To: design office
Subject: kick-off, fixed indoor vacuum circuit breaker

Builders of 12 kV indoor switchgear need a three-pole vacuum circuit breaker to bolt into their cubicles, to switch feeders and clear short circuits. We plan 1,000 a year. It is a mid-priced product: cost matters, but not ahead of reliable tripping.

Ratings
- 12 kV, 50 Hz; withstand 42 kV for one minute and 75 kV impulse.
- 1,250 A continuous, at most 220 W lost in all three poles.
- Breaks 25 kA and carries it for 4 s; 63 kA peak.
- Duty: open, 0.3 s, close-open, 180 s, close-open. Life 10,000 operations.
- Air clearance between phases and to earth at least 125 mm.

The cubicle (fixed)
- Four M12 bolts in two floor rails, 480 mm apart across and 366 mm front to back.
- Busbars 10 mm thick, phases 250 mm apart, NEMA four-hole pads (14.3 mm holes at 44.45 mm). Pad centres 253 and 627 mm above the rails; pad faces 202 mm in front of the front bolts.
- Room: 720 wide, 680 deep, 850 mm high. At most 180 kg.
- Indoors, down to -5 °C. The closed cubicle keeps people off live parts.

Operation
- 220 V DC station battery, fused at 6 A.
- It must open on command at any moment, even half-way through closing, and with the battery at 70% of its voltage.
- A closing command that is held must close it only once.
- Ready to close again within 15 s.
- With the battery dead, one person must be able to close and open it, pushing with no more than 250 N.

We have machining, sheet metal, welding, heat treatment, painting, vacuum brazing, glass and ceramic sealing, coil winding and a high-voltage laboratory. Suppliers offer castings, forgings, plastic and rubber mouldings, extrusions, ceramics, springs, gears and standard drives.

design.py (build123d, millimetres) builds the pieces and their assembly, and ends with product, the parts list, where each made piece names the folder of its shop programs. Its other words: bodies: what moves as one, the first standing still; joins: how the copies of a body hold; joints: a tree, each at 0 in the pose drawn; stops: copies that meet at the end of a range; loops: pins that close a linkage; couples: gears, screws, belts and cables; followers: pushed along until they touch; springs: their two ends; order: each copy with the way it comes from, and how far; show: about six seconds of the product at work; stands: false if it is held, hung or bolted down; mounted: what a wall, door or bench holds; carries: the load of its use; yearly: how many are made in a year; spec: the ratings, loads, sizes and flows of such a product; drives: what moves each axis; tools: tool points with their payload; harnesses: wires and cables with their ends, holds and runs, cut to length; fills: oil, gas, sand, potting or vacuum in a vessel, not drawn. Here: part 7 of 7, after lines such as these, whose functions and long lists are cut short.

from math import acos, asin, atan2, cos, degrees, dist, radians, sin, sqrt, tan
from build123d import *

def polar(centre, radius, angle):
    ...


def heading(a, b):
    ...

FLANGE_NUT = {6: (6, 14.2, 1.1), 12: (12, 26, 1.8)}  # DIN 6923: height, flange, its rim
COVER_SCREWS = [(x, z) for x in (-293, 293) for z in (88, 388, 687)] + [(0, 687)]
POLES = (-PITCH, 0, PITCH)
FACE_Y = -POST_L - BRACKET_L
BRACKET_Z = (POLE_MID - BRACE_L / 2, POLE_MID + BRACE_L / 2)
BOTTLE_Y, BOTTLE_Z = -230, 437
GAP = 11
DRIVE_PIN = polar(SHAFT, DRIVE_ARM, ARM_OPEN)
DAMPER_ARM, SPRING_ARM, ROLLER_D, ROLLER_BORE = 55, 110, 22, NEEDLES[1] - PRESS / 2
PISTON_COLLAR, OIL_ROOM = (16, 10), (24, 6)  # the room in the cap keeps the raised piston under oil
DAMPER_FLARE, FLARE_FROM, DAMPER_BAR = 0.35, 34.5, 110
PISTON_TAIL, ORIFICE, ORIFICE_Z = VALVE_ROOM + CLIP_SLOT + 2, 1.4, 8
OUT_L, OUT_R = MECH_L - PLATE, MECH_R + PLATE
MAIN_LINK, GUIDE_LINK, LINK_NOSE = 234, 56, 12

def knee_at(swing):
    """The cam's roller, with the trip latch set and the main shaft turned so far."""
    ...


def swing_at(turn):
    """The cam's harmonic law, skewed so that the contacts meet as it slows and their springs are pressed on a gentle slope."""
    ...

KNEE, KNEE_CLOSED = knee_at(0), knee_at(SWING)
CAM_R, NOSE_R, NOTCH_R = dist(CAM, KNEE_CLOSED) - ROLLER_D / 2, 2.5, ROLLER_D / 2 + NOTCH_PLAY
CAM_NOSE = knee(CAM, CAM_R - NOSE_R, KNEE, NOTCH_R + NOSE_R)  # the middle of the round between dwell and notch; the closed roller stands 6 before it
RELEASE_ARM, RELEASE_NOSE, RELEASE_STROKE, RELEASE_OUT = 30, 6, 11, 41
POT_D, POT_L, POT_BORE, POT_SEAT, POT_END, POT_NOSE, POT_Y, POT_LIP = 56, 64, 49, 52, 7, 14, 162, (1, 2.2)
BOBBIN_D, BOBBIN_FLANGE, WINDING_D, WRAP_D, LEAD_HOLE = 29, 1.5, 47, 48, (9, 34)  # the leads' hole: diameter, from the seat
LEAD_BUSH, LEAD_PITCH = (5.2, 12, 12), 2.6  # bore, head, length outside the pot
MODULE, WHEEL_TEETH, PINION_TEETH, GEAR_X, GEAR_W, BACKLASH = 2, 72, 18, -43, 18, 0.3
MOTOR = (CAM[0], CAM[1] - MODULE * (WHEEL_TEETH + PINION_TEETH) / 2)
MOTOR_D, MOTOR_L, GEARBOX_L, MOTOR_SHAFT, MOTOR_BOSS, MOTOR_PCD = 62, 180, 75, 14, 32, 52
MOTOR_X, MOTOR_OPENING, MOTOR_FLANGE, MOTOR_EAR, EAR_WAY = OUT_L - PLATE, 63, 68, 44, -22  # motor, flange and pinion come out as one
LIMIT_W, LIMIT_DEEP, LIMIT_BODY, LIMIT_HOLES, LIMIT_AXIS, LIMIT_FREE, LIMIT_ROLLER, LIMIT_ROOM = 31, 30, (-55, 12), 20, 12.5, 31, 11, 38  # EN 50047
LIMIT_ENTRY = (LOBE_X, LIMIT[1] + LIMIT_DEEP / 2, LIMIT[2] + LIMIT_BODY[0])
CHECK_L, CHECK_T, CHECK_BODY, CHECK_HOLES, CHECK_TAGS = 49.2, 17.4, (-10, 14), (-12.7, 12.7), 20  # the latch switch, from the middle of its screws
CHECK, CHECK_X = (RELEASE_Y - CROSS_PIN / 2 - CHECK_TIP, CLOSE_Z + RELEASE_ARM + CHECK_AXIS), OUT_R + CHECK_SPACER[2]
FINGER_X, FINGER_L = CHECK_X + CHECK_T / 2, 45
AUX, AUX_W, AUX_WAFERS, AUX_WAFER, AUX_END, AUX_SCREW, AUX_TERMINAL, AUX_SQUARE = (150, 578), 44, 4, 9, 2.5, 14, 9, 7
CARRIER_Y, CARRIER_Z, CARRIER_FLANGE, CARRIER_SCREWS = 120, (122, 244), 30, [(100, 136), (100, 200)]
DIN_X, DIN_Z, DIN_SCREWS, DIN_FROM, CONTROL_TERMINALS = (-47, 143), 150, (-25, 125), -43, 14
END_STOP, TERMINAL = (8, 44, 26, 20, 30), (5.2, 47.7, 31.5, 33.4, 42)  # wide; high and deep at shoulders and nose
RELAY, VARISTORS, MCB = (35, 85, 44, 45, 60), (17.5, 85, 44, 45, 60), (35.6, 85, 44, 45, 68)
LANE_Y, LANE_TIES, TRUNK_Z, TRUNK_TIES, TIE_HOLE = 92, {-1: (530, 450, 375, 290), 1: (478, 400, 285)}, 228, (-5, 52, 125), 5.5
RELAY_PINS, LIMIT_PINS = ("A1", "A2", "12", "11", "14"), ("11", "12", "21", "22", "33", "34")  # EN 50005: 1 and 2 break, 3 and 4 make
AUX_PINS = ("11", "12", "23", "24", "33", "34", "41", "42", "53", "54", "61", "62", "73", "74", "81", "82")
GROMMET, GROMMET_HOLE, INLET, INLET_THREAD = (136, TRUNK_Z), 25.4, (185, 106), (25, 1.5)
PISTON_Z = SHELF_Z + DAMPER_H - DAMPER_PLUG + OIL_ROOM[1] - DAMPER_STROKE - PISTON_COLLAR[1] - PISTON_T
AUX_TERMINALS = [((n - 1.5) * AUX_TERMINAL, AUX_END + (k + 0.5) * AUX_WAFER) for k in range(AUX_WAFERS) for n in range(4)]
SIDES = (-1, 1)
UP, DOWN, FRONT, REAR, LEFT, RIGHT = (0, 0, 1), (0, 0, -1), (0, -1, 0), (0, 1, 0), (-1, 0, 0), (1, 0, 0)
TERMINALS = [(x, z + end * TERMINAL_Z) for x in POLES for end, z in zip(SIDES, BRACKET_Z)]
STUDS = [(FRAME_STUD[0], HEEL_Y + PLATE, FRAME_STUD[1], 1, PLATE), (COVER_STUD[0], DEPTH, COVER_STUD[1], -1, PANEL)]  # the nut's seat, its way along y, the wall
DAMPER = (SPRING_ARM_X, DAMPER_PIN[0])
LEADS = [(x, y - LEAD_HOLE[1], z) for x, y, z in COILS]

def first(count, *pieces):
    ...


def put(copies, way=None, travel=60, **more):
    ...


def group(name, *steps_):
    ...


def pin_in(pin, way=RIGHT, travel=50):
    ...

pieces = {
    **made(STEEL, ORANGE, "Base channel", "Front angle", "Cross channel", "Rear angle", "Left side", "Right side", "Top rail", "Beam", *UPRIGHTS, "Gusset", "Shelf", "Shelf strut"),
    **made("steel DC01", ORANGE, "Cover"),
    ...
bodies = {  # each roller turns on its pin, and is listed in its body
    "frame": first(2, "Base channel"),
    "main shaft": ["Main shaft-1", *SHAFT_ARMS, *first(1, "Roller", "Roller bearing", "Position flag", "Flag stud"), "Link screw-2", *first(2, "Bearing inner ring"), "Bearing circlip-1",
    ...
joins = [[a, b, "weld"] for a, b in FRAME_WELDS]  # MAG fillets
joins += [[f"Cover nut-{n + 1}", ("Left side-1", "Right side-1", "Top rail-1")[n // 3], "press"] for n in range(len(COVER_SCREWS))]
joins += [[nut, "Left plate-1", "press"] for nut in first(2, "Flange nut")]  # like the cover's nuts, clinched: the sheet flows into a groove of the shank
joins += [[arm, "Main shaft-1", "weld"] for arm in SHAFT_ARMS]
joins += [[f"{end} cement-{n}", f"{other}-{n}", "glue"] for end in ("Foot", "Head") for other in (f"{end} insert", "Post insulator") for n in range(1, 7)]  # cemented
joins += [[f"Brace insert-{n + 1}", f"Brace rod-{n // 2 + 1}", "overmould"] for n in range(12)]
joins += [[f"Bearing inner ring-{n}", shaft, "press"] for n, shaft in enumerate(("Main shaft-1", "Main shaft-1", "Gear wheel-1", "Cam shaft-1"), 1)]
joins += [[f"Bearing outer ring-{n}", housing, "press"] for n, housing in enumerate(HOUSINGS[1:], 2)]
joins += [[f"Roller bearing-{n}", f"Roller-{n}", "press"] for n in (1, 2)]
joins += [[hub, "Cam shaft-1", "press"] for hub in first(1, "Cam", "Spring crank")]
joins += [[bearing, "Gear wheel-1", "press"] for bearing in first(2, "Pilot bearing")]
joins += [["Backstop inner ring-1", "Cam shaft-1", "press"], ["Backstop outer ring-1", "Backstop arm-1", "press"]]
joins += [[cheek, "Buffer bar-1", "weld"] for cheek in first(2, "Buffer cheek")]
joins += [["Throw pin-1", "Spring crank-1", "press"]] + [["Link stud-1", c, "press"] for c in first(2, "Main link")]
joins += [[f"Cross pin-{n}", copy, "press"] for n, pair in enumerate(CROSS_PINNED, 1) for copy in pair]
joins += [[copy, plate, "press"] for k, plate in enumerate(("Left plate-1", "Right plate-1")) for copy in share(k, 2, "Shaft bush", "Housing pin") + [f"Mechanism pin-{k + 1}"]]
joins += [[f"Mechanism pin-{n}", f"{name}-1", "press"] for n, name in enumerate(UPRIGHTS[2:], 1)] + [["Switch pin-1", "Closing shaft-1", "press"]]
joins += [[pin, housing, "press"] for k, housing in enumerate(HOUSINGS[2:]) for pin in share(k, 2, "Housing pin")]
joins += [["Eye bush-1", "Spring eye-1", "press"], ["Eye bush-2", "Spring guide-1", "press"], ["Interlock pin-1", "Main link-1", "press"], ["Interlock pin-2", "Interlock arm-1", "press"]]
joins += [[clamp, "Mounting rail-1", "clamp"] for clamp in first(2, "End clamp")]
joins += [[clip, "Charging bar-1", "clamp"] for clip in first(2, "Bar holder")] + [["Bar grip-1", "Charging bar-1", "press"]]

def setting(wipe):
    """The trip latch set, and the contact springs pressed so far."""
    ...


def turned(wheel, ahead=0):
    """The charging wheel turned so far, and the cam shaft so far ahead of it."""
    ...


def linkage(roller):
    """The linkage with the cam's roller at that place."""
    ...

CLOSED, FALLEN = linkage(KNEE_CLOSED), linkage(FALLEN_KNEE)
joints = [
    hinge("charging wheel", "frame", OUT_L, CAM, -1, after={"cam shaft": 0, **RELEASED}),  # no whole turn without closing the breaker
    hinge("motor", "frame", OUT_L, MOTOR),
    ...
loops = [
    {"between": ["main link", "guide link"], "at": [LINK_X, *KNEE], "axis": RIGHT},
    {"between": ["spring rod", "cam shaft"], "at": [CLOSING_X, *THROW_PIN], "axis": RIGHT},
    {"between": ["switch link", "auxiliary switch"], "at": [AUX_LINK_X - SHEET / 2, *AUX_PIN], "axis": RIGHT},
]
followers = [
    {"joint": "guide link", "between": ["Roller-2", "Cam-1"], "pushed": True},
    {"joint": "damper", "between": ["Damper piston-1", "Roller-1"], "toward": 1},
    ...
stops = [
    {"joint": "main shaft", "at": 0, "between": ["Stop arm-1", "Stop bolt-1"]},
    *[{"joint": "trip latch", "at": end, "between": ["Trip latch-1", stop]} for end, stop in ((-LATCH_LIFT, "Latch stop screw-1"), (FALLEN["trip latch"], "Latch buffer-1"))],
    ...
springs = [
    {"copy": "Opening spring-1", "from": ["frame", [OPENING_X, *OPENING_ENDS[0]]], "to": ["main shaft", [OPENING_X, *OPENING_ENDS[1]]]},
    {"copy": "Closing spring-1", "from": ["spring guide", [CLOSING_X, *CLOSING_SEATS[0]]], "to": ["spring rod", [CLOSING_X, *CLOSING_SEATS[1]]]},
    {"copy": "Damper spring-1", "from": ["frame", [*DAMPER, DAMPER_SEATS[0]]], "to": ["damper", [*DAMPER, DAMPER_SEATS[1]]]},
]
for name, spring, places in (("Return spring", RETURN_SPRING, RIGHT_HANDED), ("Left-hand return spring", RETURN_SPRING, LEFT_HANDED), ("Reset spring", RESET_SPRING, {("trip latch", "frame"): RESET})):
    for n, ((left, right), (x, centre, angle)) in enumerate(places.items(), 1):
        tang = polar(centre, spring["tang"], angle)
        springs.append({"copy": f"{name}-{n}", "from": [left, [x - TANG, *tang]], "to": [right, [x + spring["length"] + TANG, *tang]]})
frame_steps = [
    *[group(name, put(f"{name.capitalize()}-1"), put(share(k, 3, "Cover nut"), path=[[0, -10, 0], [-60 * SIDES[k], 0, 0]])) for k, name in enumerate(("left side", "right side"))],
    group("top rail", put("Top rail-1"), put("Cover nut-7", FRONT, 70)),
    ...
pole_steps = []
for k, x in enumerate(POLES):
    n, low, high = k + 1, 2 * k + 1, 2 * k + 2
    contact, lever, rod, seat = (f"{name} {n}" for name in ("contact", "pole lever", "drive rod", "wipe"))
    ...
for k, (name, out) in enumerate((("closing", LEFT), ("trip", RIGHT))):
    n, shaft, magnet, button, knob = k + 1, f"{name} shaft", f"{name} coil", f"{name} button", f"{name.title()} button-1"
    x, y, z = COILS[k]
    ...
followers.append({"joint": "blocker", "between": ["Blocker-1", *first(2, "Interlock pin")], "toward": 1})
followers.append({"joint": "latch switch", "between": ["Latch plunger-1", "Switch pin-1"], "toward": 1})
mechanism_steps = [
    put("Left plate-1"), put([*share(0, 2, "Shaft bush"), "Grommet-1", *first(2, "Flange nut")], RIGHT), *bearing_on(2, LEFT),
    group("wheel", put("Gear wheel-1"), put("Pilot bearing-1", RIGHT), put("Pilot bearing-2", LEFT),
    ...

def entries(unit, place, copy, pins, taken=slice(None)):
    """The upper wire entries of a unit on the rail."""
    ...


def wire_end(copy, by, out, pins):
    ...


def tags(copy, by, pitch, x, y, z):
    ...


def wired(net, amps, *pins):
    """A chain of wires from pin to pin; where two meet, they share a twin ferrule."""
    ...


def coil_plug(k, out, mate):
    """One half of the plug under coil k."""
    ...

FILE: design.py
def covered(cover, *via):
    return {"via": list(via), "cover": cover}


LANE_L, LANE_R, TRUNK_Y = OUT_L - 8, OUT_R + 4.5, CARRIER_Y + 8.5
COIL_LEADS, PLUG_DROP = ("Closing coil leads", "Trip coil leads"), 75
TRUNK_FORKS = {"relay": -22, "varistor": 9, "breaker": 35, "command": 76, "signal": 100}
control_wiring = {
    "name": "Control wiring",
    "after": "Carrier nut-4",
    "ends": {
        "K1 coil": entries(RELAY, 1, "Anti-pumping relay-1", RELAY_PINS, slice(2)),
        "K1": entries(RELAY, 1, "Anti-pumping relay-1", RELAY_PINS, slice(2, None)),
        "V1": entries(VARISTORS, 2, "Varistor module-1", ("1", "2", "3", "4")),
        "F1": entries(MCB, 3, "Motor breaker-1", ("2", "4")),
        **{f"X{n}": entries(TERMINAL, n + 3, f"Control terminal-{n}", ("1",)) for n in range(1, CONTROL_TERMINALS + 1)},
        "S1": wire_end("Auxiliary switch-1", "ferrule", FRONT, {pin: (OUT_L - x, AUX[0] - AUX_W / 2 + 7, AUX[1] - z) for pin, (z, x) in zip(AUX_PINS, AUX_TERMINALS)}),
        "S2": wire_end("Limit switch-1", "ferrule", DOWN, {pin: (*polar(LIMIT_ENTRY, 5, 60 * k), LIMIT_ENTRY[2] + LIMIT_ROOM) for k, pin in enumerate(LIMIT_PINS)}),
        "S3": wire_end("Latch switch-1", "ferrule", FRONT, {pin: (FINGER_X, CHECK[0] + CHECK_BODY[0] - 3, CHECK[1] + s * CHECK_TAGS / 2) for pin, s in zip(("13", "14"), SIDES)}),
        "M": tags("Motor case-1", "spade 4.8", 10, MOTOR_X - MOTOR_L + 18, MOTOR[0], MOTOR[1] - MOTOR_D / 2 + 2),
        **{f"Y{k + 1}": coil_plug(k, DOWN, f"{name}.plug") for k, name in enumerate(COIL_LEADS)},
    },
    "holds": {
        **{f"left {n}": {"tie": "Left plate-1", "at": (LANE_L, LANE_Y, z), "along": UP} for n, z in enumerate(LANE_TIES[-1], 1)},
        **{f"right {n}": {"tie": "Right plate-1", "at": (LANE_R, LANE_Y, z), "along": UP} for n, z in enumerate(LANE_TIES[1], 1)},
        **{f"trunk {n}": {"tie": "Rail carrier-1", "at": (x, y, TRUNK_Z), "along": RIGHT} for n, (x, y) in enumerate(zip(TRUNK_TIES, (TRUNK_Y, TRUNK_Y, CARRIER_Y + 4.5)), 1)},
        "gland": {"by": "Switch gland-1", "at": (*LIMIT_ENTRY[:2], LIMIT_ENTRY[2] - 10), "along": UP},
        "coil fork": {"at": (LANE_L, LANE_Y, 395), "along": UP},
        "trip fork": {"at": (LANE_R, LANE_Y, 445), "along": UP},
        "motor fork": {"at": (OUT_L - 12, *GROMMET), "along": RIGHT},
        **{f"{name} fork": {"at": (x, TRUNK_Y, TRUNK_Z), "along": RIGHT} for name, x in TRUNK_FORKS.items()},
    },
    "runs": [
        ["S1", 75, "left 1"],
        covered("spiral", "left 1", 82, "left 2", 55, "coil fork", 20, "left 3", 87, "left 4", 85, "motor fork", 51, "relay fork"),
        covered("spiral", "relay fork", 17, "trunk 1", 14, "varistor fork", 26, "breaker fork", 17, "trunk 2", 24, "command fork", 24, "signal fork"),
        covered("sleeve", "signal fork", 26, "trunk 3", 115, (OUT_R, *GROMMET), "right 3", 116, "right 2", 46, "trip fork", 34, "right 1", 80, "S3"),
        covered("sleeve", "coil fork", 65, "Y1"),
        covered("sleeve", "trip fork", 75, "Y2"),
        covered("sleeve", "motor fork", 180, "M"),
        covered("sleeve", "breaker fork", 80, "gland", 44, "S2"),
        *[[f"{fork} fork", 49, end] for fork, end in (("relay", "K1 coil"), ("relay", "K1"), ("varistor", "V1"), ("breaker", "F1"))],
        *[["command fork" if n <= 8 else "signal fork", 66, f"X{n}"] for n in range(1, CONTROL_TERMINALS + 1)],
    ],
    "wires": [
        *wired("MOTOR+", 0.5, "F1.2", "S2.11"), *wired("DISCHARGED", 0.5, "S2.12", "S3.13"), *wired("CHARGE", 0.5, "S3.14", "M.1"), *wired("MOTOR-", 0.5, "M.2", "F1.4"),
        *wired("CLOSE+", 1.5, "S2.21", "K1.11", "X1.1", "S1.23"), *wired("NOT PUMPING", 1.5, "K1.12", "S1.11"), *wired("CLOSING", 1.5, "S1.12", "V1.1", "Y1.1"),
        *wired("CLOSE-", 1.5, "Y1.2", "V1.2", "K1 coil.A2", "X2.1"), *wired("ANTI-PUMP", 0.01, "S1.24", "K1 coil.A1", "K1.14", "S2.22"),
        *wired("TRIP+", 1.5, "X3.1", "S1.33"), *wired("TRIPPING", 1.5, "S1.34", "V1.3", "Y2.1"), *wired("TRIP-", 1.5, "Y2.2", "V1.4", "X4.1"),
        *wired("SIGNAL", 2, "S1.41", "X5.1", "S1.53", "S2.33"), *wired("OPEN", 2, "S1.42", "X6.1"), *wired("CLOSED", 2, "S1.54", "X7.1"), *wired("CHARGED", 0.2, "S2.34", "X8.1"),
        *[wire for n, pin in enumerate(AUX_PINS[10:], 9) for wire in wired(f"FREE {pin}", 2, f"S1.{pin}", f"X{n}.1")],
    ],
}
coil_leads = [{
    "name": name,
    "after": f"Lead bush-{k + 1}",
    "ends": {"coil": tags(f"Winding-{k + 1}", "lead", LEAD_PITCH, x, y, z - WINDING_D / 2), "plug": coil_plug(k, UP, f"Control wiring.Y{k + 1}")},
    "holds": {"bush": {"by": f"Lead bush-{k + 1}", "at": (x, y, z - POT_D / 2 - LEAD_BUSH[2] / 2), "along": UP}},
    "runs": [["coil", 10.5, "bush", 31, "plug"]],
    "wires": [wire for pin, net in enumerate(nets, 1) for wire in wired(net, 1.5, f"coil.{pin}", f"plug.{pin}")],
} for k, (name, (x, y, z), nets) in enumerate(zip(COIL_LEADS, LEADS, (("CLOSING", "CLOSE-"), ("TRIPPING", "TRIP-"))))]
cover_earth = {
    "name": "Cover earth lead",
    "after": "@cover",
    "ends": {name: {"on": f"Earth stud-{n}", "by": "ring M6", "at": (x, y + side * FLANGE_NUT[6][0], z), "out": way, "row": (0, side, 0)}
             for n, (name, way, (x, y, z, side, _)) in enumerate(zip(("frame", "cover"), (LEFT, DOWN), STUDS), 1)},
    "runs": [["frame", 185, "cover"]],
    "wires": [["PE", "frame.1", "cover.1", "4 mm2 green-yellow flex"]],
}

NUT_WAYS = [[[-70, 0, 0], [0, 200, 0]], [[-70, 0, 0], [0, 0, -100], [0, 200, 0]], [[55, 0, 0], [0, -100, 0]], [[65, 0, 0], [0, 200, 0]]]
product = {
    "name": "Indoor three-pole vacuum circuit breaker, 12 kV 1250 A",
    "yearly": 1000,
    "pieces": pieces,
    "bodies": bodies,
    "joins": joins,
    "joints": joints,
    "loops": loops,
    "couples": [{"follows": "motor", "drive": "charging wheel", "ratio": WHEEL_TEETH / PINION_TEETH, "between": ["Pinion-1", "Gear wheel-1"]}],
    "followers": followers,
    "stops": stops,
    "springs": springs,
    "harnesses": [*coil_leads, control_wiring, cover_earth],
    "drives": [
        {"joint": "charging wheel", "by": ["Motor case-1", "Motor shaft-1"], "rated": 68, "peak": 130, "speed": 30, "brake": False},
        {"joint": "closing coil", "by": ["Winding-1", "Plunger-1"], "rated": 150, "peak": 250, "speed": 700, "brake": False},
        {"joint": "trip coil", "by": ["Winding-2", "Plunger-2"], "rated": 150, "peak": 250, "speed": 700, "brake": False},
    ],

    "order": [
        *frame_steps, *pole_steps,
        group("mechanism", *mechanism_steps), put("@mechanism", path=[[0, 10, 0], [0, 0, -6], [0, 210, 0]]),
        put(first(2, "Mechanism pin"), FRONT, 30), put(first(4, "Mechanism bolt"), FRONT, 30),
        *[put(f"{piece}-{n}", path=[[0, 16, 0], *way]) for n, way in enumerate(NUT_WAYS, 1) for piece in ("Mechanism lock washer", "Mechanism nut")],
        *pin_in("Lever pin-8"), put("Switch link-1", path=[[0, 0, 60], [0, -20, 0], [0, 0, 130]]),
        put("Link screw-1", path=[[-12.7, 0, 0], [0, 25, 0], [-20, 0, 0], [0, 60, 0]]), put("Link screw-2", RIGHT, 20),
        put("Opening spring-1", REAR, 80),  # it is hooked on slack, and drawn up by the lower nut afterwards
        group("cover", put("Cover-1"), put(first(2, "Window pane"), FRONT), put(first(4, "Pane screw"), REAR), put(first(4, "Pane washer"), FRONT), put(first(4, "Pane nut"), FRONT),
              put(first(2, "Bar holder"), REAR), put(first(2, "Holder screw"), REAR), put(first(2, "Holder nut"), FRONT), put("Earth stud-2", REAR), put("Stud nut-2", FRONT)),
        put("@cover", REAR), put("Tag nut-1", REAR), put("Tag nut-2", FRONT, 20),
        put(first(len(COVER_SCREWS), "Cover lock washer"), REAR), put(first(len(COVER_SCREWS), "Cover screw"), REAR),
        group("charging bar", put("Charging bar-1"), put("Bar grip-1", RIGHT, 110)), put("@charging bar", RIGHT, 300),  # in use it snaps in from the operator's side
    ],
    "show": [
        {"move": {"closing coil": RELEASE_STROKE, **setting(0)}, "seconds": 0.3},
        *[{"move": {**turned(0, turn), **linkage(knee_at(swing_at(turn + 3)))}, "seconds": time, "steady": True} for turn, time in ((50, 0.4), (78, 0.22), (94, 0.13), (110, 0.13), (128, 0.14), (142, 0.11), (157, 0.11))],
        {"move": {**turned(0, 180), "closing coil": 0, **CLOSED}, "seconds": 0.25, "steady": True},
        {"move": {**turned(180), **CLOSED}, "seconds": 0.9, "steady": True},  # the cam stands while the pawl catches up with its tooth
        {"move": {**turned(360), **CLOSED}, "seconds": 1.4, "steady": True},
        {"move": {"trip coil": RELEASE_STROKE, **CLOSED}, "seconds": 0.3},
        *[{"move": linkage(polar(CAM_NOSE, NOSE_R + ROLLER_D / 2 + 0.5, a)), "seconds": 0.15, "steady": True} for a in (126, 144, 162, 180)],
        *[{"move": linkage(polar(DRIVE_PIN, MAIN_LINK - 0.1, heading(DRIVE_PIN, KNEE) - a)), "seconds": time, "steady": True} for a, time in ((5, 0.4), (3.5, 0.15), (2, 0.15), (1, 0.1))],
        {"move": linkage(KNEE), "seconds": 0.1, "steady": True},
        {"move": {"trip coil": 0, **setting(0)}, "seconds": 0.3},
    ],
    "tools": [{"on": f"Contact-{k + 1}", "at": [x, BOTTLE_Y, BOTTLE_Z + GAP / 2], "payload_kg": 0} for k, x in enumerate(POLES)],  # the moving contacts carry current only
    "carries": [{"on": [f"{tier} bracket-{k + 1}"], "newtons": 250} for tier in ("Lower", "Upper") for k in range(len(POLES))],  # the busbars
    "fills": [*[{"in": glass, "of": "vacuum", "litres": 0.65} for glass in first(6, "Glass envelope")], {"in": "Damper cylinder-1", "of": "mineral oil", "litres": 0.0095}],
    # Supplies: 12 kV 1250 A from the cubicle's bars to the six brackets; 220 V DC from the station battery, fused there at 6 A, through the hole in the side.
    # The station's cable enters by the inlet gland and ends under F1 (motor), X1 and X2 (close), X3 and X4 (trip),
    # X5 to X8 (common, open, closed, spring charged) and X9 to X14 (three free contacts for interlocks).
    # S2 stops the motor, which by then runs idle on 0.1 A. S3 keeps it off while the closing latch is out, so that a held button closes only once.
    # K1 picks up as soon as the spring lets go or the breaker is closed, and holds itself: one command closes only once, even if the breaker trips free.
    # K1 or S1 breaks the closing coil's current, and S1 the trip coil's; V1 has a varistor across each.
    # Earth: the M12 bolt in the rear angle, the rail's earth terminal for the cable, and a lead of its own to the cover.
    "stands": False,
    "mounted": ["Front angle-1", "Rear angle-1"],
    "spec": {
        "volts": 12000, "amps": 1250, "hz": 50, "ka": 25, "bil_kv": 75, "watts_lost": 190, "cooling": "AN", "ip": "IP00",
        "size": [644, 617, 764],
        "grams": 140000,
        "mates": [[f"{('Lower', 'Upper')[n % 2]} bracket-{n // 2 + 1}", "NEMA pad 4", [x, FACE_Y, z], FRONT] for n, (x, z) in enumerate(TERMINALS)] + [["Earth bolt-1", "stud M12"], ["Mounting rail-1", "DIN rail"]],
        "loads": [  # 63 kA peak pushes the middle pole sideways; the damper's oil stops the opening stroke
            *[{"on": f"{tier} bracket-2", "newtons": 600, "way": RIGHT, "at": [0, BOTTLE_Y, z]} for tier, z in zip(("Lower", "Upper"), BRACKET_Z)],
            {"in": "Damper cylinder-1", "bar": DAMPER_BAR},
            {"joint": "charging lever", "newton_metres": 110},  # a hand's full force on the bar, against the stop
        ],
        "flows": [{"of": "mineral oil", "bar": DAMPER_BAR, "bore": ORIFICE, "in": [*DAMPER, PISTON_Z - PISTON_TAIL - 1], "out": [DAMPER[0], DAMPER[1] - PISTON_COLLAR[0] / 2 - 2, PISTON_Z + ORIFICE_Z]}],
        "work": [{"drive": f"{name} coil", "by": "motor", "out": f"{name} shaft", "travel": 20, "newtons": 2300, "rated": 150} for name in ("closing", "trip")],
        "swap": {"pull": UP, "grip": "Right side-1", "release": "four M12 holding-down bolts and the terminal bolts", "live": False, "tools": True},
    },
}
